**Kick-off: arm and track for the ultrasonic inspection cell**

Aircraft plants have to check carbon-fibre panels for hidden flaws. Our cell group installs about 20 inspection cells a year for them. Each cell needs a heavy six-axis arm on a covered floor track. It has to send ultrasound through the panel along two water jets, one on each face. A wheeled stand for the panel belongs to the job. Cabinets, pump and ultrasound instrument come from others.

What it must do:
- Carry 120 kg on a tool flange to ISO 9409-1-125-6-M10, so that a plant can hang other tools on it.
- Reach at least 2.6 m from its turning axis to the wrist centre, all round the circle.
- Travel at least 7 m along the floor, at 1.25 m/s or more.
- Bring the jets 1,150 mm in from a panel's free edge, and keep them in line within 1 mm in any pose.
- Repeat a position within 0.3 mm at the flange, track included.
- Run two shifts a day.

Where it stands:
- Water runs over it all day. The arm must meet IP65. The track needs shielding from above, but not sealing.
- The floor is an existing slab, up to 8 mm out of level either way. There will be no pit.
- The whole machine may weigh 5.5 t. It may take a strip of floor 12 m by 2 m, not counting the arm, its tool and the panel stand.
- If the controls fail at full speed, the carriage must still be caught on its track.

What it connects to:
- 400 V three-phase, and 10 litres of water a minute.
- Two 5 MHz probes of 25 mm diameter, one sending and one receiving.
- The first panel weighs 15 kg and is held by two tooling tabs 2,755 mm apart. One person must be able to roll it in.

The designer's answer:

**What decides the layout**

Three load cases matter: 120 kg held at full stretch, that load braked hard, and about two tonnes running into the end of the track. Water, a rough slab and a full turn of the arm shape the rest.

**One arm with a yoke, not two arms**

Two arms, one on each face, would need two tracks, and 2 m of floor is allowed for one. They would also have to keep two 6 mm jets in line while both move. One arm with a stiff yoke holds the jets in line by structure alone.

**A carriage that reaches round its covers**

Bellows would need room to fold at both ends, and water would lie in them. I choose fixed folded covers, 960 mm wide. The deck passes over them, and the carriage's sides come down outside and turn in under their lower edges to the rails. This makes a long load path, so a gusset, a rib and a keel stand at each runner block. The saddles pass only 5 mm under the covers' edges.

**A beam for a poor slab**

A concrete plinth 9.2 × 0.8 × 0.25 m weighs 4.4 t, and over 6 t with arm and carriage. Two steel box girders, 152.4 × 127 × 12.7 mm, do the job in four bolted sections. Feet every 1,175 mm stand on M24 studs that level 10 mm either way.

When A2 brakes at its peak, the carriage sees 12,000 Nm from the drive, 5,700 from the counterbalance and about 2,000 from the shoulder's offset, some 20 kNm. With blocks 450 mm apart across and 660 along, the worst one carries 27 kN, plus 5 kN of weight. Its rating is 95 kN. Those 32 kN at mid-span put 32,000 × 1,175 / 4 × 63.5 / 14.9 million = 40 MPa into a girder.

**Driving and catching two tonnes**

Arm, carriage and tool come to about 1,100 + 800 + 120 = 2,020 kg. A 24 Nm motor, a 10:1 gearbox and a pinion of 40 mm radius give 24 × 10 × 0.9 / 0.04 = 5,400 N, or 2.7 m/s², less what the motor's own rotor takes. At 1,450 mm/s the motor turns at about 3,460 rpm, and 4,500 is allowed. An eccentric bush sets the mesh to 0.03 mm, and the gearbox's 4 arcmin add 0.05 mm.

Switches trip 8 mm beyond the ±4,000 mm range, and buffers meet the carriage at 15 mm. It then holds 0.5 × 2,020 × 1.45² = 2.1 kJ. Two buffers take 2.4 kJ. The spinning rotor adds about 0.25 × 7 × 0.053² × 362² = 640 J, which the buffers get too if the motor's brake is late.

**120 kg at full stretch**

The link is 1,350 mm long and the forearm 1,200, on a shoulder 350 mm out, which gives about 2,900 mm. A2 then carries an estimated 8,900 Nm. Its motor and 250:1 reducer give 24 × 250 × 0.8 = 4,800, so without help the drive would have to be about twice the size. A gas-loaded cylinder helps instead. At 107 bar on 3,456 mm² it pulls 37 kN on a lever of 155 mm, 5,700 Nm, and leaves the drive 3,200. With the link fully back, about 3,500 remain.

The other axes, with the load's centre 0.2 m beyond the flange:
- A1 gives 3,900 Nm and has only inertia to turn, about 2,700 kg m² at full reach. That is 1.4 rad/s², less what the rotor takes.
- A3 carries (70 × 1.2 + 120 × 1.615) × 9.81 = 2,700 Nm from wrist and load, and gives 3,850.
- A4 and A5 carry 120 × 9.81 × 0.415 = 490 Nm, and give 1,010 and 1,060.
- A6 gives 620 Nm, enough for 120 kg with its centre 0.25 m off the axis (290 Nm).

Base, column and link are ductile iron, for stiffness. From the elbow outward the housings are cast aluminium, because their weight hangs on A2 and A3.

**Wrist motors out of the spray**

Three 13 kg motors at the wrist would add 39 × 9.81 × 1.2 = 460 Nm to A3 and sit in the water. I put them behind the elbow, where they balance the forearm. They drive the wrist through two concentric tubes and a shaft, then, for A5 and A6, bevel and spur gears in oil. A fabric sleeve covers the wrist.

**Cables through a full turn**

A1 turns ±185°. Cables twisted inside its 334 mm tube would take about 550° a metre. Instead they cross in three flat coils on shelves in the base, which wind and unwind round the tube and only bend. A tipping rocker serves as A1's stop, since a fixed one would cost part of the circle.

On the floor an energy chain follows the carriage. Its upper run grows to (4,000 + 4,200) / 2 = 4.1 m, so a raised tray with slide bars carries it over the far half. Water and probe signals pass A6 in a bought rotary feed-through.

**Yoke and panel stand**

The yoke is welded aluminium tube. With the legs level, the outer leg and its head, about 11 kg, twist the 158.75 mm cross tube by about 100 Nm. Over 700 mm that is 0.0002 rad, or 0.3 mm at the jet. The heads hang on four studs each, which align the jets. Five litres a minute leave a 6 mm nozzle at 2.9 m/s. The stand is T-slot profile on braked castors.

**Making twenty a year**

This volume suits sand castings with machined seats, cut and folded plate, and sawn tube. Beam and carriage are welded first and milled afterwards, so that weld distortion doesn't reach the rails. The ABS surround of the base is thermoformed and sawn into two halves. Spur gears are hobbed and hardened. Motors, reducers, rails, racks, bearings, bevel gears, chain, accumulators and probes are bought.

**Building and service**

Plates are anchored first, then the beam is dowelled, bolted and levelled on its studs, and racks, rails and covers follow. The carriage runs on from the end. The arm is built and wired on an open stand, then bolted down with eight M24. The surround comes off after three screws a half and bares the A1 stop. The arm must hang from a crane before the counterbalance is let down through its coupling, and only then is a pin drawn. Without the counterbalance, after a leak too, A2 carries up to 8,900 Nm, and whether its brake holds that is open.

**Check against the memo**

- Payload 120 kg: the drives hold it at rest, as worked out above; the reducers' bearings and the dynamics are to be tested. The flange is met: six M10 on 125 mm, an 80 mm pilot and a 10 mm pin hole.
- Reach 2.6 m, full circle: met, about 2,900 mm over 370°.
- Travel and speed: met, 8,000 mm at 1,450 mm/s against 7,000 at 1,250.
- Jets 1,150 mm in: met, 1,300 mm below the braces across the whole 120 mm gap between the nozzles.
- Jets in line within 1 mm: to be tested. The cross tube's twist alone takes 0.3 mm, and the legs' bending adds to it. Level jets also sag 0.5 × 9.81 × (0.06 / 2.9)² = 0.002 m by mid-gap, and alike only there, so how far off centre a panel may stand has to be worked out.
- Repeat within 0.3 mm: the track's play is 0.08 mm; the arm is to be tested. Only the motors' resolvers measure position, so wind-up in the gears goes unseen. At 3.1 m, 0.3 mm is 0.33 arcmin of A1, whose lost motion must be worked out first.
- Two shifts: life to be tested, once worked out for reducers, runner blocks, welds and coils.
- IP65: seals and gaskets are planned for it, to be tested. The track is only covered, as allowed.
- Slab: met, 10 mm either way against 8.
- Mass 5.5 t: met. Arm 1,100, carriage 550, beam 2,300, covers and chain 400, yoke 50, stand and panel 90 make 4,490 kg. The carriage may come out up to 250 kg heavier, which is the 800 kg used for the drive and the buffers.
- Floor strip: met, about 9.3 × 1.6 m of the 12 × 2 m.
- Carriage caught: not met. The buffers cover the carriage's 2.1 kJ, but not the rotor's share on top (2,120 + 640 = 2,760 J against 2,400), nor a motor that still pushes.
- Supplies and probes: 400 V and the probes' size are met, by 400 V motors and 25 mm seats. The water flow is to be tested, since one hose of 8 mm bore carries all of it; the pressure this takes has to be worked out for the pump.
- Panel stand: the tabs fit, on posts 2,755 mm apart. Stand and panel weigh about 90 kg; rolling by one person is to be tested.

At 1.83 rad/s a runaway A1 holds 0.5 × 2,700 × 1.83² = 4.5 kJ, plus 0.7 kJ in its motor's rotor at 374 rad/s. Its buffer takes about 0.4, so rocker, pin and buffer would bend and need renewing. They might also break before the arm stops, which I don't accept.

Some weak spots stay open. A4 and A6 have software limits only: A4 needs a hard stop to save the wrist's conduit, and A6 one for tools with their own hoses. The coils bend to a 55 mm radius at the tube, close to what such conduit takes, and changing one means lifting the arm off. Its maker must confirm that radius for constant bending, or the tube must grow. A dented cover edge could rub on the carriage, so it needs stiffening or a wider gap.

**Next steps**

The model below lacks these changes, and all three hold up its release:
1. Fit larger end buffers, for 2,760 J plus the motor's peak push of 14,000 N along their stroke. They may shorten the travel, which has 1 m to spare.
2. Make A1's stop halt the arm from full speed, bent or not. The stroke for the other 4.1 kJ, the rotor's 0.7 kJ and the motor's peak push of 9,800 Nm has to be worked out and may cost some of the 5° beyond each half turn.
3. Give A2's motor a brake that holds 8,900 / 250 = 36 Nm with a margin. The motor may grow longer.

design.py (build123d, millimetres) builds the pieces and their assembly, and ends with product, the parts list, where each made piece names the folder of its shop programs. Its other words: bodies: what moves as one, the first standing still; joins: how the copies of a body hold; joints: a tree, each at 0 in the pose drawn; stops: copies that meet at the end of a range; loops: pins that close a linkage; couples: gears, screws, belts and cables; followers: pushed along until they touch; order: each copy with the way it comes from, and how far; show: about six seconds of the product at work; stands: false if it is held, hung or bolted down; mounted: what a wall, door or bench holds; pushed: stays until it is moved on; slings: cloth or cord fast to two bodies; part_of: the larger machine; yearly: how many are made in a year; spec: the ratings, loads, sizes and flows of such a product; drives: what moves each axis; tools: tool points with their payload; harnesses: wires and cables with their ends, holds and runs, cut to length. Part 1 of 7:

FILE: design.py
"""Six-axis heavy arm on a covered floor track, carrying a water-jet ultrasonic yoke."""
import math
from bisect import bisect
from contextlib import contextmanager
from dataclasses import dataclass
from functools import cache
from itertools import accumulate, cycle

from build123d import *


# ---------------------------------------------------------------- axes
BASE_Z = 825
SHOULDER_X, SHOULDER_Z = 350, 675
LINK, FOREARM, DROP, HAND = 1350, 1200, 41, 215
POSE = {"track": 460, "A1": 69, "A2": -32.5, "A3": 45, "A4": -97, "A5": 77, "A6": 104}
LIMITS = {"track": (-4000, 4000), "A1": (-185, 185), "A2": (-140, -5), "A3": (-120, 155),
          "A4": (-350, 350), "A5": (-122.5, 122.5), "A6": (-350, 350)}

ON_TRACK = Pos(0, -POSE["track"], 0)
ON_BASE = Pos(0, 0, BASE_Z)
ON_COLUMN = ON_BASE * Rot(0, 0, POSE["A1"])
ON_LINK = ON_COLUMN * Pos(SHOULDER_X, 0, SHOULDER_Z) * Rot(0, POSE["A2"], 0)
ON_FOREARM = ON_LINK * Pos(LINK, 0, 0) * Rot(0, POSE["A3"], 0)
ON_WRIST = ON_FOREARM * Pos(FOREARM, 0, -DROP) * Rot(POSE["A4"], 0, 0)
ON_SWING = ON_WRIST * Rot(0, POSE["A5"], 0)
ON_FLANGE = ON_SWING * Pos(HAND, 0, 0) * Rot(POSE["A6"], 0, 0)

# ---------------------------------------------------------------- shop sizes
X, Y, Z = Vector(1, 0, 0), Vector(0, 1, 0), Vector(0, 0, 1)
SIDES = (-1, 1)
STOCK = 3  # on cast faces that are machined
DRAFT = 2
PLAY, TIGHT, GRIP, K5 = 0.05, 0.04, 0.02, 0.012  # on the diameter of a pilot, a seat in aluminium, a keyed hub or outer ring, and a ground journal
PITCH = {3: 0.5, 4: 0.7, 5: 0.8, 6: 1, 8: 1.25, 10: 1.5, 12: 1.75, 16: 2, 20: 2.5, 24: 3}
PORT_PITCH = 1.5  # plugs and fittings, DIN 3852
CLEAR = {3: 3.4, 4: 4.5, 5: 5.5, 6: 6.6, 8: 9, 10: 11, 12: 13.5, 16: 17.5, 20: 22, 24: 25}
POINT = 0.5 / math.tan(math.radians(59))  # length of a drill's point, in diameters
KEY_W, KEY_H, KEY_L, KEY_SUNK, KEYWAY, MOTOR_KEYWAY = 6, 4, 16, 2.2, 2, 3.3  # DIN 6885
HOBBED_FLANK, GROUND_FLANK = (0, 0.4, 1), (0, 0.08, 0.3, 0.65, 1)  # heights on a tooth through which the arcs of its flank pass


# ---------------------------------------------------------------- features
def aim(at, way, x=None):
    """The plane at a point whose z points that way."""
    way = Vector(way)
    return Plane(Vector(at), x_dir=x or (Y if abs(way.X) > 0.99 else X - way * way.X), z_dir=way)


def across(axis, level):
    """A sketch plane square to an axis; its coordinates are the other two, in order."""
    return Plane.YZ.offset(level) if axis is X else Plane.XZ.offset(-level) if axis is Y else Plane.XY.offset(level)


def spaced(count, start=0):
    return tuple(start + 360 * k / count for k in range(count))


def polar(r, angle):
    return r * math.cos(math.radians(angle)), r * math.sin(math.radians(angle))


def circle(centre, axis, d, angles):
    """Points on a bolt circle."""
    return [Vector(centre) + across(axis, 0).from_local_coords(polar(d / 2, a)) for a in angles]


def radial(centre, axis, r, angle):
    """The plane on a circle whose z points outward and whose x lies along the axis."""
    return aim(circle(centre, axis, 2 * r, [angle])[0], circle((0, 0, 0), axis, 2, [angle])[0], axis)


def grid(xs, ys, zs):
    return [Vector(x, y, z) for x in xs for y in ys for z in zs]


def both(size, middle=0):
    return middle - size, middle + size


def centred(count, pitch):
    return [(k - (count - 1) / 2) * pitch for k in range(count)]


def outline(points, r=0):
    face = Face(Wire.make_polygon([(*p, 0) for p in points]))
    face = face if face.normal_at().Z > 0 else Face(Wire.make_polygon([(*p, 0) for p in points[::-1]]))
    return face.fillet_2d(r, face.vertices()) if r else face


def oblong(us, vs, r=0):
    return outline([(us[0], vs[0]), (us[1], vs[0]), (us[1], vs[1]), (us[0], vs[1])], r)


def octagon(u, v, corner, r=0):
    quarter = [(u, v - corner), (u - corner, v)]
    half = quarter + [(-a, b) for a, b in quarter[::-1]]
    return outline(half + [(-a, -b) for a, b in half], r)


def disc(d, at=(0, 0)):
    return Face(Wire.make_circle(d / 2, Plane((*at, 0))))


def belt_line(*wheels):
    """The outline that a belt takes round wheels (u, v, radius), listed anticlockwise."""
    ways = [math.degrees(math.atan2(b[1] - a[1], b[0] - a[0]) - math.acos((a[2] - b[2]) / math.dist(a[:2], b[:2])))
            for a, b in zip(wheels, wheels[1:] + wheels[:1])]
    rim = lambda w, angle: Vector(w[:2]) + Vector(polar(w[2], angle))
    edges = []
    for k, w in enumerate(wheels):
        on, off = ways[k - 1], ways[k]
        edges += [Edge.make_three_point_arc(rim(w, on), rim(w, on + (off - on) % 360 / 2), rim(w, off)),
                  Edge.make_line(rim(w, off), rim(wheels[(k + 1) % len(wheels)], off))]
    return Face(Wire(edges))


def prism(face, axis, span, mode=Mode.ADD):
    extrude(across(axis, span[0]) * face, span[1] - span[0], dir=axis, mode=mode)


def block(xs, ys, zs, r=0, mode=Mode.ADD):
    prism(oblong(xs, ys, r), Z, zs, mode)


def taper(axis, *levels, mode=Mode.ADD):
    """A ruled loft through (level, outline) pairs."""
    add(Solid.make_loft([across(axis, h) * f.outer_wire() for h, f in levels], True), mode=mode)


def drafted(shape, axis, parting, span, mode=Mode.ADD):
    """shape(inset) drawn along an axis, leaning in from the parting."""
    levels = sorted({*span, *([parting] if span[0] < parting < span[1] else [])})
    taper(axis, *[(h, shape(abs(h - parting) * math.tan(math.radians(DRAFT)))) for h in levels], mode=mode)


def spun(profile, plane=Plane.XY, r=0, mode=Mode.ADD):
    """A profile of (radius, height) revolved about a plane's normal; r rounds its corners."""
    face = outline(profile)
    if r:
        face = face.fillet_2d(r, [v for v in face.vertices() if v.X > 0])
    revolve(plane.location * Plane.XZ.location * face, Axis(plane.origin, plane.z_dir), mode=mode)


def stepped(start, *steps):
    """(radius, height) along steps of (diameter, up to)."""
    levels = [start, *(z for _, z in steps)]
    return [(d / 2, z) for k, (d, _) in enumerate(steps) for z in levels[k:k + 2]]


@dataclass(frozen=True)
class Round:
    """A turned piece: its outside and its bore as (radius, height) from the bottom up."""
    outside: list
    bore: list = ()
    edge: float = 0.5

    def sides(self):
        """Outside and bore with the square outer corners chamfered."""
        bore = list(self.bore) or [(0, self.outside[0][1]), (0, self.outside[-1][1])]
        ring, out = [Vector(p) for p in list(self.outside) + bore[::-1]], []
        for a, b, c in zip(ring[-1:] + ring, ring, ring[1:] + ring):
            u, v = (b - a).normalized(), (c - b).normalized()
            square = u.cross(v).Z > 0.999 and b.X > 0 and min((b - a).length, (c - b).length) > self.edge
            out.append([(p.X, p.Y) for p in ((b - u * self.edge, b + v * self.edge) if square else (b,))])
        return sum(out[:len(self.outside)], []), sum(out[len(self.outside):], [])[::-1]


def turned(shape):
    outside, bore = shape.sides()
    spun(outside + bore[::-1])


@dataclass
class Cut:
    """A machined feature. at: its places on the face; out: that face's normal."""
    kind: str
    note: str
    at: list
    out: Vector
    d: float
    depth: float
    thread: float = 0
    core: float = 0  # what is open before the cut
    lead: float = 0
    above: float = 1
    run: Vector = None
    pitch: float = 0
    walled: bool = False


def drilled(note, at, out, d, depth):
    return Cut("drill", note, at, out, d, depth)


def reamed(note, at, out, d, depth):
    return Cut("ream", note, at, out, d, depth)


def tapped(note, at, out, d, thread, depth=0, pitch=0):
    return Cut("tap", note, at, out, d, depth or thread + 3 * PITCH[d], thread, pitch=pitch or PITCH[d])


def tapped_through(note, at, out, d, wall, pitch=0):
    return tapped(note, at, out, d, wall + 2.5 * PITCH[d], wall + 4.5 * PITCH[d], pitch)


def ported(note, plane, depth):
    """A way for oil, threaded M16 x 1.5 at its mouth."""
    return tapped(note, [plane.origin], plane.z_dir, 16, 16, depth, PORT_PITCH)


def bored(note, at, out, d, depth, core=0, lead=1):
    return Cut("bore", note, at, out, d, depth, core=core, lead=lead)


def faced(note, at, out, d, core=0, above=STOCK + 1):
    return Cut("face", note, at, out, d, 0, core=core, above=above)


def skimmed(note, at, out, width, run, above=STOCK + 1):
    """A flat, width across, that reaches run to either side of its middle."""
    return Cut("skim", note, at, out, width, 0, above=above, run=run)


def rebated(note, at, out, width, run, above):
    """A flat like a skimmed one, whose edge is a shoulder."""
    return Cut("skim", note, at, out, width, 0, above=above, run=run, walled=True)


def keyseat(at, out, along):
    return Cut("slot", "keyseat", at, out, KEY_W, KEY_SUNK, run=along * ((KEY_L - KEY_W) / 2 + 0.1))


def machine(cuts):
    """Takes the features out of the piece that is being built."""
    for c in cuts:
        r = c.d / 2
        if c.kind in ("skim", "slot"):
            half = c.run.length
            shape = oblong(both(half), both(r)) if c.kind == "skim" else belt_line((half, 0, r), (-half, 0, r))
            tool = Solid.extrude(Pos(0, 0, -c.depth) * shape, Z * (c.depth + c.above))
        else:
            if c.kind == "tap":
                core = r - c.pitch / 2
                side = [(r, c.above), (r, -c.thread), (core, -c.thread), (core, -c.depth), (0, -c.depth - 2 * core * POINT)]
            elif c.kind == "ream":
                side = [(r, c.above), (r, -c.depth), (r - 0.1, -c.depth), (r - 0.1, -c.depth - 2), (0, -c.depth - 2 - (c.d - 0.2) * POINT)]
            elif c.lead:
                side = [(r + c.lead, c.above), (r + c.lead, 0), (r, -c.lead), (r, -c.depth), (0, -c.depth)]
            else:
                side = [(r, c.above), (r, -c.depth), (0, -c.depth - c.d * POINT * (c.kind == "drill"))]
            tool = Solid.revolve(Plane.XZ * outline([(0, c.above), *side]), 360, Axis.Z)
        add([aim(p, c.out, c.run).location * tool for p in c.at], mode=Mode.SUBTRACT, clean=False)


def threads_of(cuts):
    return [{"male": False, "d": c.d, "pitch": c.pitch, "from": tuple(Vector(p)), "to": tuple(Vector(p) - c.out * c.thread)}
            for c in cuts if c.kind == "tap" for p in c.at]


@dataclass(frozen=True)
class Fold:
    """Folded sheet: the corners (x, z) of its outer face, clockwise; it runs along y."""
    corners: list
    thick: float
    radius: float
    length: float


def folded(sheet):
    corners, sides = [Vector(p) for p in sheet.corners], []
    legs = [(b - a).normalized() for a, b in zip(corners, corners[1:])]
    for depth in (0, sheet.thick):
        here, edges = corners[0] + legs[0].cross(Z) * depth, []
        for corner, u, v in zip(corners[1:], legs, legs[1:]):
            outer = sheet.radius + sheet.thick
            centre = corner - u * outer * math.tan(math.radians(u.get_angle(v) / 2)) + u.cross(Z) * outer
            arc = [centre - w.normalized().cross(Z) * (outer - depth) for w in (u, u + v, v)]
            edges += [Edge.make_line(here, arc[0]), Edge.make_three_point_arc(*arc)]
            here = arc[2]
        sides.append(edges + [Edge.make_line(here, corners[-1] + legs[-1].cross(Z) * depth)])
    ends = [Edge.make_line(sides[0][k] @ t, sides[1][k] @ t) for k, t in ((0, 0), (-1, 1))]
    prism(Face(Wire(sides[0] + sides[1] + ends)), Y, both(sheet.length / 2))


def box_tube(u, v, wall, axis, span):
    prism(oblong(both(u / 2), both(v / 2), 2 * wall), axis, span)
    prism(oblong(both(u / 2 - wall), both(v / 2 - wall), wall), axis, span, Mode.SUBTRACT)


def tube(d, wall, span):
    spun([(d / 2 - wall, span[0]), (d / 2, span[0]), (d / 2, span[1]), (d / 2 - wall, span[1])])


BACKLASH = 0.15


def flank(module, teeth, backlash=BACKLASH, shares=HOBBED_FLANK):
    """(radius, half the tooth's angle) up a 20 degree involute, from the root."""
    pitch = module * teeth / 2
    base, root, tip = pitch * math.cos(math.radians(20)), pitch - 1.25 * module, pitch + module
    roll = lambda r: math.tan(a := math.acos(min(base / r, 1))) - a
    start = max(base, root)
    radii = [root] * (root < base) + [start + (tip - start) * k for k in shares]
    return [(r, math.degrees((math.pi * module / 2 - backlash) / 2 / pitch + roll(pitch) - roll(r))) for r in radii]


def gear_outline(module, teeth, backlash=BACKLASH, shares=HOBBED_FLANK):
    side, edges = flank(module, teeth, backlash, shares), []
    stem = len(side) - len(shares)
    for a in spaced(teeth):
        up, down = ([polar(r, a + s * h) for r, h in side] for s in SIDES)
        for f in (up, down):
            edges += [Edge.make_three_point_arc(*f[k:k + 3]) for k in range(stem, len(f) - 2, 2)] + [Edge.make_line(*f[:2])] * stem
        edges += [Edge.make_line(up[-1], down[-1]), Edge.make_line(down[0], polar(side[0][0], a + 360 / teeth - side[0][1]))]
    return Face(Wire(edges))


def keyway(bore, span, width=KEY_W, high=KEYWAY):
    block((0, bore / 2 + high), both(width / 2), span, mode=Mode.SUBTRACT)


def rib(x, y0, y1, z0, z1, n):
    """The outline of a cast limb at x. n: 2 is an ellipse, 6 nearly square. It leans in from the parting, z = 0."""
    y, half, edges = (y0 + y1) / 2, (y1 - y0) / 2, []
    for high in (z1, z0):
        lean = math.tan(math.radians(DRAFT)) * abs(high)
        turns = [k * math.pi / 400 for k in range(401)]
        rise = [abs(math.sin(t)) ** (2 / n) if 0 < k < 400 else 0 for k, t in enumerate(turns)]
        fine = [Vector(x, y + (half - lean * r) * math.copysign(abs(math.cos(t)) ** (2 / n), math.cos(t)), high * r) for t, r in zip(turns, rise)]
        run = [0, *accumulate((b - a).length for a, b in zip(fine, fine[1:]))]
        spots = [(bisect(run, s := run[-1] * k / 12) - 1, s) for k in range(1, 12)]
        points = [fine[0], *(fine[i] + (fine[i + 1] - fine[i]) * ((s - run[i]) / (run[i + 1] - run[i])) for i, s in spots), fine[-1]]
        ways = [Vector(0, -lean, way * high).normalized() * (run[-1] / 12) for way in (1, -1)]
        edges.append(Edge.make_spline(points, ways, parameters=list(range(13)), scale=False))
    return Wire(edges)


def limb(rows, at=Plane.XY, count=22):
    """A smooth solid along x through rows (x, y0, y1, z0, z1, n), lofted at even steps."""
    steps = [math.hypot(b[0] - a[0], max(abs(v - u) for u, v in zip(a[1:5], b[1:5]))) for a, b in zip(rows, rows[1:])]
    rates = [[(v - u) / h for u, v in zip(a, b)] for a, b, h in zip(rows, rows[1:], steps)]
    slopes = [rates[0], *([2 * p * q / (p + q) if p * q > 0 else 0 for p, q in zip(a, b)] for a, b in zip(rates, rates[1:])), rates[-1]]
    ribs = []
    for i in range(count):
        s, k = i * sum(steps) / (count - 1), 0
        while k < len(steps) - 1 and s > steps[k]:
            s, k = s - steps[k], k + 1
        t, h = s / steps[k], steps[k]
        ribs.append(at * rib(*[(1 + 2 * t) * (1 - t) ** 2 * a + t * (1 - t) ** 2 * h * p + t * t * (3 - 2 * t) * b + t * t * (t - 1) * h * q
                               for a, b, p, q in zip(rows[k], rows[k + 1], slopes[k], slopes[k + 1])]))
    return Solid.make_loft(ribs)


def inside(rows, wall):
    return [(x, y0 + wall, y1 - wall, z0 + wall, z1 - wall, n) for x, y0, y1, z0, z1, n in rows]


CUTS = {}  # the machined features of each piece


# ---------------------------------------------------------------- standard parts
CAP_HEAD = {3: (5.5, 2.5), 4: (7, 3), 5: (8.5, 4), 6: (10, 5), 8: (13, 6), 10: (16, 8), 12: (18, 10), 16: (24, 14), 20: (30, 17)}
NIPPLE_D, NIPPLE_PITCH = 10, 1
BUTTON_HEAD = {6: (10.5, 3.3, 4), 8: (14, 4.4, 5), 10: (17.5, 5.5, 6)}
HEXAGON = {8: (13, 5.3, 6.8), 10: (16, 6.4, 8.4), 12: (18, 7.5, 10.8), 20: (30, 12.5, 18), 24: (36, 15, 21.5)}  # across flats, bolt head, nut


def hexagon(flats):
    return outline([polar(flats / math.sqrt(3), a) for a in spaced(6)])


def make_screw(d, length):  # ISO 4762
    head, key = CAP_HEAD[d]
    with BuildPart() as p:
        spun([(0, -length), *stepped(-length, (d, 0), (head, d)), (0, d)])
        prism(hexagon(key), Z, (0.45 * d, d), Mode.SUBTRACT)
    return p.part


def make_button_screw(d, length):  # ISO 7380
    head, high, key = BUTTON_HEAD[d]
    with BuildPart() as p:
        spun([(0, -length), *stepped(-length, (d, 0), (head, 0.15 * high)), (0.4 * head, 0.6 * high), (0.24 * head, high), (0, high)])
        prism(hexagon(key), Z, (0.4 * high, high), Mode.SUBTRACT)
    return p.part


def make_bolt(d, length):  # ISO 4017
    with BuildPart() as p:
        prism(disc(d), Z, (-length, 0))
        prism(hexagon(HEXAGON[d][0]), Z, (0, HEXAGON[d][1]))
    return p.part


def make_nut(d):  # ISO 4032
    with BuildPart() as p:
        prism(hexagon(HEXAGON[d][0]) - disc(d), Z, (0, HEXAGON[d][2]))
    return p.part


def make_ring(bore, outside, width):
    with BuildPart() as p:
        tube(outside, (outside - bore) / 2, (0, width))
    return p.part


def make_inner_ring(bore, outside, width):
    """A ball bearing's inner ring with its row of balls."""
    land = bore + 0.32 * (outside - bore)
    with BuildPart() as p:
        turned(Round(stepped(0, (land, 0.3 * width), ((bore + outside) / 2, 0.7 * width), (land, width)), stepped(0, (bore, width)), 0.3))
    return p.part


def make_outer_ring(bore, outside, width):
    land = bore + 0.32 * (outside - bore) + 0.5
    with BuildPart() as p:
        turned(Round(stepped(0, (outside, width)), stepped(0, (land, 0.3 * width - 0.03), ((bore + outside) / 2 + PLAY, 0.7 * width + 0.03), (land, width)), 0.3))
    return p.part


def make_dowel(d, length):  # ISO 2338
    with BuildPart() as p:
        turned(Round(stepped(0, (d, length)), edge=d / 10))
    return p.part


def make_key():
    with BuildPart() as p:
        with BuildSketch():
            SlotOverall(KEY_L, KEY_W)
        extrude(amount=KEY_H)
    return p.part


def make_set_screw(d, length):  # ISO 4026
    with BuildPart() as p:
        turned(Round(stepped(-length, (d, 0)), edge=0.6))
        prism(hexagon(d / 2), Z, (-0.39 * length, 0), Mode.SUBTRACT)
    return p.part


SEAL_SEAT = {2: 1.55, 3: 2.3}  # what an O-ring's cord is squeezed to


def make_o_ring(bore, cord):  # ISO 3601
    with BuildPart() as p:
        Torus((bore + cord) / 2, cord / 2)
    return p.part


def make_lip_seal(bore, outside, width):  # DIN 3760 A; the lip is drawn into its shaft
    r, rim = bore / 2, outside / 2
    with BuildPart() as p:
        spun([(r + 0.5, 0), (rim, 0), (rim, width), (rim - 1.5, width), (rim - 1.5, 2), (r + 2, 2), (r + 2, width - 1), (r - 0.4, width - 1), (r - 0.4, width - 2), (r + 0.5, width - 3)])
    return p.part


def make_buffer(d, high, thread, stud):
    with BuildPart() as p:
        spun([(0, -stud), *stepped(-stud, (thread, 0), (d, high - 4)), (d / 2 - 4, high), (0, high)])
    return p.part


def make_oil_plug():  # magnetic, M16 x 1.5
    with BuildPart() as p:
        turned(Round(stepped(-12, (16, 0), (24, 5))))
        prism(hexagon(8), Z, (-3, 5), Mode.SUBTRACT)
    return p.part


def make_grease_nipple():  # DIN 71412 A
    with BuildPart() as p:
        spun([(1, -5.5), *stepped(-5.5, (NIPPLE_D, 0), (6, 4)), (2.2, 5.5), (2.2, 6.5), (3.25, 8), (2.2, 10.5), (1, 10.5)])
        prism(hexagon(11) - disc(2), Z, (0, 3.5))
    return p.part


def grease_way(top, z, d):
    """From a nipple in a pin's head down its axis, and aslant out to the journal at z, across the load."""
    return [tapped("grease nipple", [Z * top], Z, NIPPLE_D, 8, top - z - 10, NIPPLE_PITCH), drilled("grease outlet", [(0, d / 2, z)], Vector(0, *polar(1, -30)), 3, d / 2 + 2)]


TAPER_PLUG_L = 10


def make_taper_plug():  # DIN 906 M16 x 1.5; it seals in its thread
    with BuildPart() as p:
        turned(Round(stepped(-TAPER_PLUG_L, (16, 0))))
        prism(hexagon(8), Z, (-5, 0), Mode.SUBTRACT)
    return p.part


# An axis is zeroed where the feeler of its gauge cartridge, pressed down, drops into a notch in the next casting
MASTERING = {"A1": 0, "A2": -90, "A3": 90, "A4": 0, "A5": 0}
FEELER, LONG_FEELER, FEELER_GAP = 40, 80, 3
OVERRUN = 1  # degrees from the end of an axis's range to its buffer


def make_gauge_cartridge(feeler):
    with BuildPart() as p:
        turned(Round([(0.5, -feeler), *stepped(2 - feeler, (6 - PLAY, -10), (10, 0), (18, 12), (22, 22))]))
        prism(hexagon(19), Z, (0, 7))
    return p.part


def gauge_seat(plane, wall):
    return [tapped("gauge cartridge", [plane.origin], plane.z_dir, 10, 11, 14.5), reamed("gauge feeler", [plane.origin], plane.z_dir, 6, wall)]


def notch(plane):
    return drilled("gauge notch", [plane.origin], plane.z_dir, 4, 0.5)


def buffer_seat(centre, r, angle, side, standoff):
    """The seat of a buffer that is met square by a lug which swings about y; side is 1 if it lies at the greater angle."""
    away = circle((0, 0, 0), Y, 2, [angle + side * (OVERRUN + 90)])[0]
    return aim(radial(centre, Y, r, angle + side * OVERRUN).origin + away * standoff, -away, Y)


# ---------------------------------------------------------------- servo motors
@dataclass(frozen=True)
class Motor:
    name: str
    side: float
    corner: float
    length: float
    pilot: float
    pcd: float
    screw: int
    shaft: float
    reach: float
    key: float
    kg: float


LARGE = Motor("AC servo motor 400 V 24 Nm 12 A, 3000 rpm and 4500 at most, with 24 V brake and resolver", 192, 22, 290, 180, 215, 12, 32, 52, 10, 26)
SMALL = Motor("AC servo motor 400 V 9 Nm 3200 rpm 6 A with 24 V brake and resolver", 150, 18, 245, 130, 165, 10, 24, 40, 8, 13)
MOTOR_FLANGE, MOTOR_PILOT = 14, 4
SOCKET_X, SOCKET_UP, SOCKET_FROM_END = 26, 22, 72


def motor_bolts(m, z=0):
    return circle((0, 0, z), Z, m.pcd, spaced(4, 45))


def motor_socket(m, side):
    """The mouth of the power (-1) or resolver (1) socket, M23; it faces the flange."""
    return Vector(side * SOCKET_X, m.side / 2 + SOCKET_UP, SOCKET_FROM_END - m.length)


def make_motor(m):
    half, back = m.side / 2, -m.length
    with BuildPart() as p:
        prism(octagon(half, half, m.corner, 4), Z, (-MOTOR_FLANGE, 0))
        prism(octagon(half - 3, half - 3, 0.33 * m.side, 8), Z, (-75, -MOTOR_FLANGE))
        prism(octagon(half - 2, half - 2, 0.33 * m.side, 8), Z, (back + 100, -75))
        prism(octagon(half - 4, half - 4, 0.32 * m.side, 8), Z, (back + 96, back + 100))
        prism(octagon(half - 2, half - 2, 0.33 * m.side, 8), Z, (back + 22, back + 96))
        spun([(0, back), (half - 18, back), (half - 10, back + 8), (half - 10, back + 22), (0, back + 22)])
        turned(Round(stepped(back - 16, (22, back + 1)), edge=2))
        turned(Round(stepped(-1, (m.pilot - PLAY, MOTOR_PILOT))))
        for side in SIDES:
            x, y, z = motor_socket(m, side)
            block(both(14, x), (half - 4, y), (z - 46, z - 20))
            prism(disc(27, (x, y)), Z, (z - 48, z))
        prism(disc(m.side * 0.56), Z, (back + 8, -30), Mode.SUBTRACT)
        prism(disc(m.side * 0.56), Z, (back + 40, back + 52))
        prism(disc(m.shaft + 4 + PLAY), Z, (back + 8, MOTOR_PILOT), Mode.SUBTRACT)
        machine([drilled("flange", motor_bolts(m, -MOTOR_FLANGE), -Z, CLEAR[m.screw], MOTOR_FLANGE)])
    return p.part


def make_rotor(m):
    back = -m.length
    with BuildPart() as p:
        turned(Round(stepped(back + 10, (m.shaft + 4, back + 96.2), (m.side * 0.56 - 2, -30.2), (m.shaft + 4, 0), (m.shaft, m.reach))))
        block((0, m.shaft / 2 + 3), both(m.key / 2), (8, m.reach - 3))
    return p.part


def make_brake(m):
    with BuildPart() as p:
        turned(Round(stepped(52 - m.length, (m.side * 0.56, 80 - m.length), (m.side * 0.46, 88 - m.length), (m.side * 0.53, 96 - m.length)),
                     stepped(52 - m.length, (m.shaft + 4.2, 96 - m.length))))
    return p.part


def make_resolver(m):
    with BuildPart() as p:
        turned(Round(stepped(14 - m.length, (m.shaft + 30, 34 - m.length), (m.shaft + 42, 40 - m.length)), stepped(14 - m.length, (m.shaft + 4.6, 40 - m.length))))
    return p.part


def motor_seat(note, m, plane, through, wall, core=0):
    """Pilot, shaft hole and threads for a motor whose shaft points along the plane's z."""
    at, out = plane.origin, -plane.z_dir
    return [bored(f"{note} motor pilot", [at], out, m.pilot, MOTOR_PILOT + 1, core),
            *[bored(f"{note} shaft passage", [at - out * (MOTOR_PILOT + 1)], out, through, wall - MOTOR_PILOT, core)] * bool(through),
            tapped(f"{note} motor screws", [plane.from_local_coords(b) for b in motor_bolts(m)], out, m.screw, 19, 18 + 3 * PITCH[m.screw])]


# ---------------------------------------------------------------- cycloidal reducers
@dataclass(frozen=True)
class Reducer:
    name: str
    ratio: float
    carrier: float
    body: float
    flange: float
    length: float
    flange_z: tuple
    case_bolts: tuple  # thread, circle, angles
    carrier_bolts: tuple
    bore: float
    cranks: bool  # three crankshafts behind a spur stage, or one central eccentric
    through: bool  # the carrier's screws pass through it
    kg: float


IN_FOURS = tuple(a + b for a in spaced(4) for b in (-24, -8, 8, 24))
GEAR = {
    "A1": Reducer("hollow cycloidal reducer 51:1 4900 Nm", 51, 380, 450, 520, 152, (117, 144), (12, 488, spaced(18, 10)), (16, 310, spaced(12, 15)), 150, True, False, 115),
    "A2": Reducer("cycloidal reducer 250:1 7000 Nm", 250, 300, 350, 416, 138, (105, 130), (16, 383, spaced(16, 11.25)), (16, 268, IN_FOURS), 58, True, False, 92),
    "A3": Reducer("cycloidal reducer 201:1 4000 Nm", 201, 215, 255, 306, 100, (25, 50), (12, 281, spaced(16, 11.25)), (12, 176, spaced(24, 7.5)), 40, True, False, 36),
    "A4": Reducer("hollow cycloidal reducer 141:1 1200 Nm", 141, 150, 180, 226, 85, (38, 58), (10, 204, tuple(a + b for a in (0, 180) for b in (-40, -20, 0, 20, 40))), (10, 120, spaced(16, 11.25)), 62, False, True, 14),
    "A5": Reducer("cycloidal reducer 89:1 1100 Nm", 89, 128, 155, 190, 72, (55, 69), (8, 173, spaced(20, 9)), (10, 100, spaced(14, 90)), 40, False, True, 9),
    "A6": Reducer("cycloidal reducer 89:1 650 Nm", 89, 110, 135, 169, 65, (31, 45), (8, 152, spaced(12, 15)), (8, 84, spaced(12, 15)), 36, False, False, 6.5),
}
CARRIER_PROUD, THROW, LOBES = 10, 1, 39


def case_bolts(g, z, plane=Plane.XY):
    return [plane.from_local_coords(b) for b in circle((0, 0, z), Z, *g.case_bolts[1:])]


def carrier_bolts(g, z, plane=Plane.XY):
    return [plane.from_local_coords(b) for b in circle((0, 0, z), Z, *g.carrier_bolts[1:])]


def layout(g):
    """Bore, outside and width of the main bearings, and where the room for the discs begins and ends."""
    width = round(0.13 * g.length)
    return g.carrier - 6, g.body - 14, width, CARRIER_PROUD + 8 + width, g.length - 4 - width


def carrier_cuts(g):
    d = g.carrier_bolts[0]
    return [drilled("output", carrier_bolts(g, 0), -Z, CLEAR[d], g.length) if g.through else tapped("output", carrier_bolts(g, 0), -Z, d, 1.85 * d, 2 * d)]


OIL_WAY_D = 10
OIL_WAYS = {GEAR["A1"]: (240, [90]), GEAR["A2"]: (276, [135, 315])}  # circle and angles of the ways through the carrier


def posts(g):
    """(diameter, place) of the carrier's posts, which pass through the discs."""
    if g.cranks:
        return [((g.carrier - g.bore) * 0.28, polar((g.carrier + g.bore) / 4, a)) for a in spaced(3, 60)]
    return [(g.carrier_bolts[0] + 7, polar(g.carrier_bolts[1] / 2, a)) for a in g.carrier_bolts[2]]


def cranks(g):
    return [(round(0.26 * g.length), polar((g.carrier + g.bore) / 4, a)) for a in spaced(3)] * g.cranks


def planet(g):
    """Diameter of the spur wheel on each crankshaft, and where it lies in the carrier."""
    return (g.carrier - g.bore) / 2 - 12, (layout(g)[3] + 1, layout(g)[3] + 11)


def make_reducer_case(g):
    _, race, _, low, high = layout(g)
    with BuildPart() as p:
        turned(Round(stepped(CARRIER_PROUD, (g.body - PLAY, g.flange_z[0]), (g.flange, g.flange_z[1]), (g.body - PLAY, g.length)),
                     stepped(CARRIER_PROUD, (race, low), (race - 6, high), (race, g.length))))
        with BuildSketch(Plane.XY.offset(low)):
            with PolarLocations(race / 2 - 3, LOBES + 1):
                Circle(g.body / 110)
        extrude(amount=high - low)
        machine([drilled("flange", case_bolts(g, g.flange_z[1]), Z, CLEAR[g.case_bolts[0]], g.flange_z[1] - g.flange_z[0])])
    return p.part


def make_reducer_carrier(g):
    seat, _, width, low, high = layout(g)
    with BuildPart() as p:
        turned(Round(stepped(0, (g.carrier - PLAY, low - width - 0.05), (seat - PLAY, low)), stepped(0, (g.bore, low))))
        turned(Round(stepped(high, (seat - PLAY, high + width + 0.05), (g.carrier, g.length)), stepped(high, (g.bore, g.length))))
        for d, at in posts(g):
            prism(disc(d, at), Z, (low, high))
        for d, at in cranks(g):
            prism(disc(d - 8, at), Z, (low - 2, high + width), Mode.SUBTRACT)
        machine(carrier_cuts(g))
        if g in OIL_WAYS:
            machine([bored("oil ways", circle((0, 0, 0), Z, *OIL_WAYS[g]), -Z, OIL_WAY_D, low, lead=0)])
    return p.part


def disc_room(g):
    """Where the first disc lies, and the thickness of each."""
    low, high = layout(g)[3:]
    low += 12 * g.cranks
    return low + 0.2, (high - low - 0.4) / 2


def make_reducer_disc(g, throw):  # every size has the same count of lobes, clear of the ring's pins
    tip, thick = layout(g)[1] / 2 - 3 - g.body / 110 - THROW - 0.2, disc_room(g)[1]
    foot = tip - g.body / 130
    with BuildPart() as p:
        lobes = [Edge.make_three_point_arc(polar(foot, a), polar(tip, a + 180 / LOBES), polar(foot, a + 360 / LOBES)) for a in spaced(LOBES)]
        prism(Pos(throw, 0) * Face(Wire(lobes)), Z, (0, thick))
        prism(disc(g.bore + 8), Z, (0, thick), Mode.SUBTRACT)
        for d, at in posts(g):
            prism(disc(d + 2 * THROW, (at[0] + throw, at[1])), Z, (0, thick), Mode.SUBTRACT)
        for d, at in cranks(g):
            prism(disc(d, (at[0] + throw, at[1])), Z, (0, thick), Mode.SUBTRACT)
    return p.part


def make_reducer_crank(g):
    d, (first, thick), (wheel, wheel_z) = cranks(g)[0][0], disc_room(g), planet(g)
    _, _, width, low, high = layout(g)
    with BuildPart() as p:
        prism(disc(d - 8), Z, (low - 2, high + width))
        prism(disc(wheel), Z, wheel_z)
        prism(disc(d, (THROW, 0)), Z, (first, first + thick))
        prism(disc(d, (-THROW, 0)), Z, (first + thick, first + 2 * thick))
    return p.part


def make_reducer_cover(g):
    with BuildPart() as p:
        turned(Round(stepped(g.length, (g.body - 1, g.length + 4))))
        prism(disc(layout(g)[1]), Z, (g.length, g.length + 1), Mode.SUBTRACT)
    return p.part


def make_main_bearing(g):
    return make_ring(*layout(g)[:3])


def make_reducer_seal(g):
    return make_lip_seal(g.carrier, layout(g)[1], 7)


def input_steps(g):
    """The input shaft within the unit: journals in the carrier, and the sun wheel or eccentric between them."""
    low, high = layout(g)[3:]
    return (g.bore - PLAY, low + 0.1), (g.bore + 7, high - 0.1), (g.bore - PLAY, g.length)


# ---------------------------------------------------------------- track
SECTION, SECTIONS = 2300, 4
TRACK = SECTION * SECTIONS
SECTION_Y = [(k - (SECTIONS - 1) / 2) * SECTION for k in range(SECTIONS)]
FOOT_PITCH, FEET = 1175, 8
FOOT_Y = [(k - (FEET - 1) / 2) * FOOT_PITCH for k in range(FEET)]
ANCHOR_T, ANCHOR_X, ANCHOR_Y = 25.4, (-135, 120), both(155)
ANCHORS = [(-80, -125), (75, -125), (-80, 125)]
# The beam is set down with 8 mm of room round each stud, levelled 10 mm either way on the lower nuts, and pushed straight by the
# jack screws, which then take the drive's thrust. An open nut clamps each foot through its loose boss; the dome nut locks it
STUD_X, STUD_L, STUD_HOLE, STUD_WASHER = 370, 165, 40, (25, 60, 8)
FOOT_T, FOOT_END_R, BOSS_D, BOSS_H = 31.75, 48, 76.2, 16
THRUST_BLOCK, THRUST_BLOCK_R, THRUST_ANGLES, THRUST_SCREW_Z, THRUST_SCREW_L = (31.75, 50.8, 76), 82, both(45), 62, 70
GIRDER_X, GIRDER_Z, GIRDER_W, GIRDER_H, GIRDER_WALL = 225, 110, 152.4, 127, 12.7
SPLICE_STOCK, SPLICE_T, SPLICE_X, BUFFER_PLATE_T = 25.4, 23, 365, 25.4
GIRDER_L = SECTION - 2 * SPLICE_T
GIRDER_TOP = GIRDER_Z + GIRDER_H
BAR_STOCK, BAR_H, RAIL_SHOULDER, RAIL_BAR_W, RACK_BAR_W = 25.4, 20, 3.5, 101.6, 28.575
RAIL_Z, RAIL_W, RAIL_H, RAIL_GRIP = GIRDER_TOP + BAR_H, 45, 38, 21
RAIL_PITCH = 105  # a whole rail bridges each splice of the beam, and a half one lies at each end
HALF_RAIL_HOLES = [(k + 0.5) * RAIL_PITCH for k in range(11)]
RAIL_HOLES = [s * y for s in SIDES for y in HALF_RAIL_HOLES]
RAIL_BAR_HOLES = sorted(s * (SECTION / 2 - y) for s in SIDES for y in HALF_RAIL_HOLES)
BLOCK_H, BLOCK_Y, BLOCK_HOLES = 60, 330, (both(50), both(40))
RACK_MODULE, PINION_TEETH, RACK_H, RACK_Z, RACK_GRIP = 4, 20, 39, 205, 27
RACK_BACKLASH = 0.03  # as set by the eccentric bush
RACK_BACK = GIRDER_W / 2 - GIRDER_X
RACK_GAP = 2  # to the girder; three dowels place each rack from the rail's shoulder
RACK_X = RACK_BACK + RACK_GAP
RACK_HOLE_X, RACK_PITCH, RACK_DOWEL = 15, 125, (10, 50)
RACK_HOLES, RACK_DOWELS = [(k - 8.5) * RACK_PITCH for k in range(18)], [k * RACK_PITCH for k in (-8, 0, 8)]
RACK_TEETH = round(SECTION / math.pi / RACK_MODULE)
PINION_X = RACK_X + RACK_H - RACK_MODULE + RACK_MODULE * PINION_TEETH / 2
SPLICE_BOLTS = [(s * x, z) for x, z in ((105, 140), (335, 135), (335, 208)) for s in SIDES]
SPLICE_DOWEL, SPLICE_DOWELS = (16, 40), [(x, 172) for x in both(325)]
BEAM_EARTH = Vector(-SPLICE_X, 170, SPLICE_T / 2)

CUTS["anchor_plate"] = [tapped_through("levelling stud", [(0, 0, ANCHOR_T)], Z, 24, ANCHOR_T),
                        drilled("anchors", [(*a, ANCHOR_T) for a in ANCHORS], Z, CLEAR[16], ANCHOR_T)]


def make_anchor_plate():
    with BuildPart() as p:
        block(ANCHOR_X, ANCHOR_Y, (0, ANCHOR_T), 10)
        machine(CUTS["anchor_plate"])
    return p.part


CUTS["thrust_block"] = [tapped_through("jack screw", [(THRUST_BLOCK[0] / 2, 0, THRUST_SCREW_Z)], X, 12, THRUST_BLOCK[0])]


def make_thrust_block():
    with BuildPart() as p:
        block(both(THRUST_BLOCK[0] / 2), both(THRUST_BLOCK[1] / 2), (0, THRUST_BLOCK[2]))
        machine(CUTS["thrust_block"])
    return p.part


def make_anchor():  # what stands above the concrete
    with BuildPart() as p:
        turned(Round(stepped(0, (16, ANCHOR_T), (34, ANCHOR_T + 4))))
        prism(hexagon(24), Z, (ANCHOR_T + 4, ANCHOR_T + 18))
    return p.part


def make_stud(d, length):
    with BuildPart() as p:
        prism(disc(d), Z, (-length, 0))
    return p.part


def make_dome_nut():  # DIN 1587 M24
    with BuildPart() as p:
        prism(hexagon(36), Z, (0, 19.2))
        prism(disc(34.2), Z, (19.2, 48))
        fillet(p.edges().sort_by(Axis.Z)[-1], 16.5)
        prism(disc(24), Z, (0, 28.8), Mode.SUBTRACT)
    return p.part


POST_X, POST_PLATE_T = 70, 12.7  # the covers' posts are screwed on once the beam is machined
POST_SCREWS = (both(32, POST_X), both(48))
CUTS["foot"] = [tapped("post screws", grid(*POST_SCREWS, [FOOT_T]), Z, 10, 20)]


def make_foot():
    with BuildPart() as p:
        prism(belt_line((STUD_X, 0, FOOT_END_R), (280, 80, 20), (-280, 80, 20), (-STUD_X, 0, FOOT_END_R), (-280, -80, 20), (280, -80, 20)), Z, (0, FOOT_T))
        for x in both(STUD_X):
            prism(disc(STUD_HOLE, (x, 0)), Z, (0, FOOT_T), Mode.SUBTRACT)
        machine(CUTS["foot"])
    return p.part


FOOT_BOSS = Round([(BOSS_D / 2 - 1, 0), (BOSS_D / 2 - 1, BOSS_H - 8), (BOSS_D / 2 - 11, BOSS_H)], stepped(0, (26, BOSS_H)))


def make_foot_boss():
    with BuildPart() as p:
        turned(FOOT_BOSS)
    return p.part


CUTS["girder"] = [drilled("vent", [(0, 0, -GIRDER_H / 2)], -Z, 8, GIRDER_WALL)]


def make_girder():
    with BuildPart() as p:
        box_tube(GIRDER_W, GIRDER_H, GIRDER_WALL, Y, both(GIRDER_L / 2))
        machine(CUTS["girder"])
    return p.part


CUTS["splice_plate"] = [drilled("bolts", [(*a, SPLICE_STOCK) for a in SPLICE_BOLTS], Z, CLEAR[20], SPLICE_STOCK), tapped("earth", [BEAM_EARTH], -X, 8, 14),
                        skimmed("joint face", [(0, GIRDER_Z + GIRDER_H / 2 - 5, SPLICE_T)], Z, GIRDER_H + 14, X * SPLICE_X, SPLICE_STOCK - SPLICE_T),
                        reamed("dowels", [(*a, SPLICE_T) for a in SPLICE_DOWELS], Z, SPLICE_DOWEL[0], SPLICE_T + 1)]


def make_splice_plate():
    inner = 1 - RACK_BACK
    with BuildPart() as p:
        half = [(SPLICE_X, GIRDER_Z - 10), (SPLICE_X, GIRDER_TOP - 1), (inner, GIRDER_TOP - 1), (inner, RACK_Z - BAR_H - 8)]
        prism(outline(half + [(-x, z) for x, z in half[::-1]], 6), Z, (0, SPLICE_STOCK))
        machine(CUTS["splice_plate"])
    return p.part


CUTS["rail_bar"] = [skimmed("top", [(0, 0, BAR_H + RAIL_SHOULDER)], Z, RAIL_BAR_W, Y * SECTION / 2, BAR_STOCK - BAR_H - RAIL_SHOULDER),
                    rebated("rail seat", [(RAIL_W / 2 - 40, 0, BAR_H)], Z, 80, Y * SECTION / 2, RAIL_SHOULDER),
                    tapped_through("rail screws", grid([0], RAIL_BAR_HOLES, [BAR_H]), Z, 12, BAR_H)]
CUTS["rack_bar"] = [skimmed("rack seat", [(RACK_BAR_W / 2, 0, BAR_H)], Z, RACK_BAR_W, Y * SECTION / 2, BAR_STOCK - BAR_H),
                    tapped_through("rack screws", grid([RACK_GAP + RACK_HOLE_X], RACK_HOLES, [BAR_H]), Z, 10, BAR_H),
                    reamed("rack dowels", grid([RACK_GAP + RACK_HOLE_X], RACK_DOWELS, [BAR_H]), Z, RACK_DOWEL[0], BAR_H + 1)]


def make_rail_bar():
    with BuildPart() as p:
        block(both(RAIL_BAR_W / 2), both(SECTION / 2), (0, BAR_STOCK))
        machine(CUTS["rail_bar"])
    return p.part


def make_rack_bar():
    with BuildPart() as p:
        block((0, RACK_BAR_W), both(SECTION / 2), (0, BAR_STOCK))
        machine(CUTS["rack_bar"])
    return p.part


def rail_section(gap=0):
    w = RAIL_W / 2 + gap
    half = [(w, 0), (w, 12 - gap / 2), (w - 6, 18 - gap / 2), (w - 6, 23 - gap / 2), (w, 29 - gap / 2), (w, RAIL_H - 4), (w - 4, RAIL_H + gap)]
    return outline(half + [(-x, z) for x, z in half[::-1]])


def make_rail(start):
    with BuildPart() as p:
        prism(rail_section(), Y, (start, SECTION / 2))
        top = grid([0], [y for y in RAIL_HOLES if y > start], [RAIL_H])
        machine([bored("heads", top, Z, 20, RAIL_H - RAIL_GRIP, lead=0), drilled("screws", top, Z, 14, RAIL_H)])
    return p.part


BLOCK_NIPPLE = aim((0, 85, BLOCK_H - 12), Y)
BLOCK_CUTS = [tapped("carriage screws", grid(*BLOCK_HOLES, [BLOCK_H]), Z, 12, 22), tapped("grease nipple", [BLOCK_NIPPLE.origin], Y, NIPPLE_D, 8, pitch=NIPPLE_PITCH)]


def make_runner_block():
    with BuildPart() as p:
        block(both(60), both(64), (BLOCK_H - 22, BLOCK_H))
        block(both(43), both(BLOCK_NIPPLE.origin.Y), (14, BLOCK_H - 2))
        prism(rail_section(0.05), Y, both(90), Mode.SUBTRACT)
        machine(BLOCK_CUTS)
    return p.part


def make_rack():
    step, root, slope = SECTION / RACK_TEETH, RACK_H - 2.25 * RACK_MODULE, math.tan(math.radians(20)) * RACK_MODULE
    gap = [(RACK_H, -step / 4 - slope), (root, -step / 4 + 1.25 * slope), (root, step / 4 - 1.25 * slope), (RACK_H, step / 4 + slope)]
    teeth = [(x, (k + 0.5) * step - SECTION / 2 + y) for k in range(RACK_TEETH) for x, y in gap]
    with BuildPart() as p:
        prism(outline([(0, -SECTION / 2), (RACK_H, -SECTION / 2), *teeth, (RACK_H, SECTION / 2), (0, SECTION / 2)]), Z, (0, RACK_H))
        top = grid([RACK_HOLE_X], RACK_HOLES, [RACK_H])
        machine([bored("heads", top, Z, 18, RACK_H - RACK_GRIP, lead=0), drilled("screws", top, Z, CLEAR[10], RACK_H),
                 reamed("dowels", grid([RACK_HOLE_X], RACK_DOWELS, [RACK_H]), Z, RACK_DOWEL[0], RACK_H)])
    return p.part


# ---------------------------------------------------------------- track covers
COVER_X, COVER_LOW, COVER_TOP, COVER_CHAMFER, COVER_T, SEAM = 480, 352, 750, 115, 1.9, 2
BOW_T, BOW_W, POST, POST_WALL = 6.35, 100, 50.8, 3.175
END_COVER_L = TRACK / 2 + 40 - FOOT_Y[-1]
COVER_SCREW_IN, COVER_TOP_SCREWS, COVER_HOLE = 18, both(300), 8


def cover_line(inset, low=COVER_LOW):
    x, top, chamfer = COVER_X - inset, COVER_TOP - inset, COVER_CHAMFER - inset * (2 - math.sqrt(2))
    return [(-x, low), (-x, top - chamfer), (chamfer - x, top), (x - chamfer, top), (x, top - chamfer), (x, low)]

def cover_screws(ys, inset=0):
    """(normal, places) of the screws in each face of the cover."""
    spots = [(X * s, s * COVER_X, COVER_LOW + 35) for s in SIDES]
    spots += [((X * s + Z).normalized(), s * (COVER_X - COVER_CHAMFER / 2), COVER_TOP - COVER_CHAMFER / 2) for s in SIDES]
    spots += [(Z, x, COVER_TOP) for x in COVER_TOP_SCREWS]
    return [(out, [Vector(x, y, z) - out * inset for y in ys]) for out, x, z in spots]


TRACK_COVER = Fold(cover_line(0), COVER_T, 3, FOOT_PITCH - SEAM)
END_COVER = Fold(cover_line(0), COVER_T, 3, END_COVER_L - SEAM)
COVER_BOW = Fold(cover_line(COVER_T, COVER_LOW + 8), BOW_T, 8, BOW_W)
CUTS["track_cover"] = [drilled("screws", at, out, COVER_HOLE, COVER_T) for out, at in cover_screws(both(FOOT_PITCH / 2 - COVER_SCREW_IN))]
CUTS["end_cover"] = [drilled("screws", at, out, COVER_HOLE, COVER_T) for out, at in cover_screws([COVER_SCREW_IN - END_COVER_L / 2])]
CUTS["cover_bow"] = [tapped_through("cover screws", at, out, 6, BOW_T) for out, at in cover_screws(both(COVER_SCREW_IN), COVER_T)]
POST_Z = GIRDER_Z + POST_PLATE_T
POST_L = COVER_TOP - COVER_T - BOW_T - POST_Z


def make_track_cover():
    with BuildPart() as p:
        folded(TRACK_COVER)
        machine(CUTS["track_cover"])
    return p.part


def make_end_cover():
    with BuildPart() as p:
        folded(END_COVER)
        machine(CUTS["end_cover"])
    return p.part


def make_end_cap():
    with BuildPart() as p:
        prism(outline(cover_line(0), 5), Z, (0, COVER_T))
    return p.part


def make_cover_bow():
    with BuildPart() as p:
        folded(COVER_BOW)
        machine(CUTS["cover_bow"])
    return p.part


def make_cover_rib():  # stiffens the bow on its single post
    top = POST_Z + POST_L
    with BuildPart() as p:
        prism(outline([(-355, top), (-355, top - 25), *((x, top - 60) for x in both(POST, POST_X)), (355, top - 25), (355, top)], 3), Z, (0, BOW_T))
    return p.part


CUTS["cover_post"] = [drilled("vent", [(POST / 2, 0, 40)], X, 6, POST_WALL)]


def make_cover_post():
    with BuildPart() as p:
        box_tube(POST, POST, POST_WALL, Z, (0, POST_L))
        machine(CUTS["cover_post"])
    return p.part


CUTS["post_plate"] = [drilled("screws", grid(*POST_SCREWS, [POST_PLATE_T]), Z, CLEAR[10], POST_PLATE_T)]


def make_post_plate():
    with BuildPart() as p:
        block(both(48, POST_X), both(64), (0, POST_PLATE_T), 8)
        machine(CUTS["post_plate"])
    return p.part


# ---------------------------------------------------------------- carriage
DECK_X, DECK_Y, DECK_TOP, DECK_T = 610, 460, 800, 25.4
SIDE_T, GUSSET_T, SADDLE_T, COVER_GAP = 19.05, 25.4, 31.75, 17
BLOCK_SEAT = 2  # milled into the saddles after welding
SADDLE_Z = RAIL_Z + BLOCK_H - BLOCK_SEAT
SADDLE_TOP, DECK_UNDER, SIDE_IN = SADDLE_Z + SADDLE_T, DECK_TOP - DECK_T, DECK_X - SIDE_T
PAD_STOCK, PAD_H = 31.75, BASE_Z - DECK_TOP
BASE_PCD, BASE_PAIR = 910, 7.5
BASE_BOLT_ANGLES = [a + s * BASE_PAIR for a in spaced(4, 45) for s in SIDES]
GEARBOX_PILOT, GEARBOX_HOLES, GEARBOX_AXIS, GEARBOX_FACE, GEARBOX_RATIO = 110, both(62), 130, 140, 10
PINION_Z, PINION_W, PINION_BORE = RACK_Z + 2, 40, 40
# The gearbox's pilot stands in an eccentric bush. With the four screws slack, a hook spanner turns it a quarter either way,
# which moves the pinion 1 mm into or out of mesh
BUSH_THROW, BUSH_SEAT, BUSH_COLLAR, BUSH_L, WASHER_M12 = 1, 126, (136, 5), 50, (13, 24, 2.5)
BUSH_AT = Vector(PINION_X, -BUSH_THROW, SADDLE_TOP)
# A felt pinion runs in the rack beside the drive; a year's cartridge feeds it through its hollow axle
FELT_Y, FELT_BORE = -150, 17
END_BUFFER, STRIKER = (125, 125, 12, 20), (130, 95, 25.4)
END_BUFFER_AT = [(x, SADDLE_Z + END_BUFFER[0] / 2) for x in both(GIRDER_X + 75)]
SKIRT = Fold([(700, 145), (DECK_X, 385), (DECK_X, 522)], 3.04, 4, 2160)
SKIRT_SCREWS = [(y + dy, z) for y in both(345) for dy, z in ((-60, 495), (60, 495), (-60, 430))]
CHAIN_X, CHAIN_W, CHAIN_H, CHAIN_R, CHAIN_LINK, CHAIN_RUN, CHAIN_ANCHOR_T = -720, 130, 84, 200, 91, 4200, 9.53
TROUGH = Fold([(CHAIN_W / 2 + 8, 110), (CHAIN_W / 2 + 8, 0), (-CHAIN_W / 2 - 8, 0), (-CHAIN_W / 2 - 8, 110)], COVER_T, 3, SECTION)
CHAIN_LOW = CHAIN_ANCHOR_T + CHAIN_H / 2
CHAIN_HIGH = CHAIN_LOW + 2 * CHAIN_R
CHAIN_BEND = -(CHAIN_RUN + POSE["track"]) / 2
CHAIN_TOP = CHAIN_HIGH + CHAIN_H / 2
CHAIN_BRACKET = Fold([(-DECK_X, CHAIN_TOP + 110), (-DECK_X, CHAIN_TOP), (CHAIN_X - 75, CHAIN_TOP)], 7.94, 10, 150)
CHAIN_CLAMP_Y, CHAIN_EAR, CHAIN_BOLT_Z = 40, 8, CHAIN_TOP + 75
CHAIN_ENDS = {"fixed": Pos(0, -POSE["track"], CHAIN_ANCHOR_T), "moving": Pos(0, 0, CHAIN_TOP) * Rot(0, 180, 0)}
# The track motor's cables come down the carriage's side in two clips, inside the glide tray's wall
SIDE_CLIPS, SIDE_CLIP_SIZE = [aim((-DECK_X, y, z), -X, along) for y, z, along in ((240, 465, (Y - Z).normalized()), (280, 365, -Z))], (20, 16)
CLAMP_SCREWS = 44  # half the distance between a conduit clamp's screws


def clamp_screws(plane, z=0):
    return [plane.from_local_coords((0, y, z)) for y in both(CLAMP_SCREWS)]


CUTS["buffer_plate"] = [drilled("bolts", [(*a, BUFFER_PLATE_T) for a in SPLICE_BOLTS], Z, CLEAR[20], BUFFER_PLATE_T),
                        tapped_through("buffers", [(*a, BUFFER_PLATE_T) for a in END_BUFFER_AT], Z, 12, BUFFER_PLATE_T)]


def make_buffer_plate():
    with BuildPart() as p:
        block(both(SPLICE_X), (GIRDER_Z - 10, SADDLE_Z + END_BUFFER[0] + 5), (0, BUFFER_PLATE_T), 15)
        machine(CUTS["buffer_plate"])
    return p.part


def make_deck():
    with BuildPart() as p:
        block(both(DECK_X), both(DECK_Y), (0, DECK_T), 3)
        for a in BASE_BOLT_ANGLES:  # room for the tips of the base's bolts
            prism(disc(40, polar(BASE_PCD / 2, a)), Z, (0, DECK_T), Mode.SUBTRACT)
    return p.part


CUTS["carriage_side"] = [tapped("skirt screws", [(*a, SIDE_T) for a in SKIRT_SCREWS], Z, 10, SIDE_T + 4),
                         tapped("chain bracket", grid(both(35), [CHAIN_BOLT_Z], [SIDE_T]), Z, 10, SIDE_T + 4)]
CUTS["skirt_side"], CUTS["chain_side"] = ([c] for c in CUTS.pop("carriage_side"))
CUTS["chain_side"].append(tapped("cable clips", [(-c.origin.Y, c.origin.Z, SIDE_T) for c in SIDE_CLIPS], Z, 8, SIDE_T + 4))


def make_skirt_side():
    with BuildPart() as p:
        block(both(DECK_Y), (SADDLE_TOP, DECK_UNDER), (0, SIDE_T))
        machine(CUTS["skirt_side"])
    return p.part


def make_chain_side():
    with BuildPart() as p:
        block(both(DECK_Y), (SADDLE_TOP, DECK_UNDER), (0, SIDE_T))
        machine(CUTS["chain_side"])
    return p.part


def make_gusset():
    x, z = cover_line(-COVER_GAP)[4]
    with BuildPart() as p:
        prism(outline([(x, SADDLE_TOP), (SIDE_IN, SADDLE_TOP), (SIDE_IN, DECK_UNDER), (x + z - DECK_UNDER, DECK_UNDER), (x, z)]), Z, (0, GUSSET_T))
    return p.part


# Over each runner block a rib on the saddle and a keel under it carry the load round the cover's edge
RIB_T, RIB_H, KEEL_H, KEEL_FROM = 38.1, 85, 115, 325


def make_saddle_rib():
    inner, outer = GIRDER_X - 45, COVER_X - COVER_GAP - 3
    with BuildPart() as p:
        prism(outline([(inner, 0), (outer, 0), (outer, RIB_H - 30), (outer - 50, RIB_H), (KEEL_FROM - 20, RIB_H), (inner, 25)], 3), Z, (0, RIB_T))
    return p.part


def make_saddle_keel():
    with BuildPart() as p:
        prism(outline([(KEEL_FROM, 0), (KEEL_FROM, -25), (420, -KEEL_H), (520, -KEEL_H), (DECK_X - 8, -40), (DECK_X - 8, 0)], 3), Z, (0, RIB_T))
    return p.part


def make_striker_plate():
    with BuildPart() as p:
        block(both(STRIKER[0] / 2), (0, STRIKER[1]), (0, STRIKER[2]), 3)
    return p.part


def block_seat(side):
    return rebated("block seat", [(side * GIRDER_X, 0, BLOCK_SEAT)], -Z, 124, Y * DECK_Y, BLOCK_SEAT)


def block_screws(side, z):
    return [b + Vector(side * GIRDER_X, y, 0) for y in both(BLOCK_Y) for b in grid(*BLOCK_HOLES, [z])]


def gearbox_screws(z):
    return [b + X * PINION_X for b in grid(GEARBOX_HOLES, GEARBOX_HOLES, [z])]


SADDLE_PORT = (-410, 245)
FLAG_Y, FLAG_TOP, FLAG_T, SWITCH_GAP, SWITCH_PITCH = LIMITS["track"][1] + 128, 292, 12.7, 2, 1  # overtravel switches
SWITCHES = [(-GIRDER_X - GIRDER_W / 2 - FLAG_T / 2, y) for y in both(60)]


def make_limit_flag():
    with BuildPart() as p:
        block(both(60), (GIRDER_Z + 45, FLAG_TOP), (0, FLAG_T), 6)
    return p.part


def make_limit_switch():
    with BuildPart() as p:
        turned(Round(stepped(0, (12, 60), (11, 72))))
    return p.part


def make_switch_nut():  # ISO 4035 M12 x 1
    with BuildPart() as p:
        prism(hexagon(18) - disc(12), Z, (0, 6))
    return p.part


CUTS["saddle"] = [drilled("hold-down holes", grid([340, 550], both(400), [SADDLE_T]), Z, 6.6, SADDLE_T), block_seat(1),
                  drilled("runner blocks", block_screws(1, SADDLE_T), Z, CLEAR[12], SADDLE_T)]
CUTS["drive_saddle"] = [drilled("hold-down holes", grid([-520, -130], both(190), [SADDLE_T]), Z, 6.6, SADDLE_T), block_seat(-1),
                        drilled("runner blocks", block_screws(-1, SADDLE_T), Z, CLEAR[12], SADDLE_T),
                        bored("bush collar", [(BUSH_AT.X, BUSH_AT.Y, SADDLE_T)], Z, BUSH_COLLAR[0] + 1, BUSH_COLLAR[1], BUSH_SEAT - 10, 0),
                        bored("bush seat", [(BUSH_AT.X, BUSH_AT.Y, SADDLE_T - BUSH_COLLAR[1])], Z, BUSH_SEAT, SADDLE_T - BUSH_COLLAR[1] + 0.5, BUSH_SEAT - 10),
                        tapped_through("lubricator", [(PINION_X, FELT_Y, SADDLE_T)], Z, 16, SADDLE_T, PORT_PITCH),
                        tapped_through("switches", [(*a, SADDLE_T) for a in SWITCHES], Z, 12, SADDLE_T, SWITCH_PITCH),
                        tapped_through("gearbox screws", gearbox_screws(SADDLE_T), Z, 12, SADDLE_T)]


def make_saddle():
    with BuildPart() as p:
        half = [(DECK_X, DECK_Y), (GIRDER_X - 70, DECK_Y), (GIRDER_X - 70, BLOCK_Y - 80), (COVER_X, 110)]
        prism(outline(half + [(x, -y) for x, y in half[::-1]], 3), Z, (0, SADDLE_T))
        machine(CUTS["saddle"])
    return p.part


def make_drive_saddle():
    with BuildPart() as p:
        half = [(-DECK_X, DECK_Y), (70 - GIRDER_X, DECK_Y), (PINION_X + 95, 100)]
        prism(outline(half + [(x, -y) for x, y in half[::-1]], 3), Z, (0, SADDLE_T))
        prism(disc(90, SADDLE_PORT), Z, (0, SADDLE_T), Mode.SUBTRACT)
        machine(CUTS["drive_saddle"])
    return p.part


PAD_X, PAD_Y = (385, 500), both(105)
CUTS["base_pad"] = [skimmed("base seat", [(sum(PAD_X) / 2, 0, PAD_H)], Z, PAD_X[1] - PAD_X[0], Y * PAD_Y[1], PAD_STOCK - PAD_H),
                    tapped_through("base bolts", circle((0, 0, PAD_H), Z, BASE_PCD, both(BASE_PAIR)), Z, 24, PAD_H),
                    reamed("locating pin", [(BASE_PCD / 2, 0, PAD_H)], Z, 12, 15)]


def make_base_pad():
    with BuildPart() as p:
        block(PAD_X, PAD_Y, (0, PAD_STOCK), 12)
        machine(CUTS["base_pad"])
    return p.part


CUTS["skirt"] = [drilled("screws", [(DECK_X, *a) for a in SKIRT_SCREWS], -X, CLEAR[10], SKIRT.thick)]
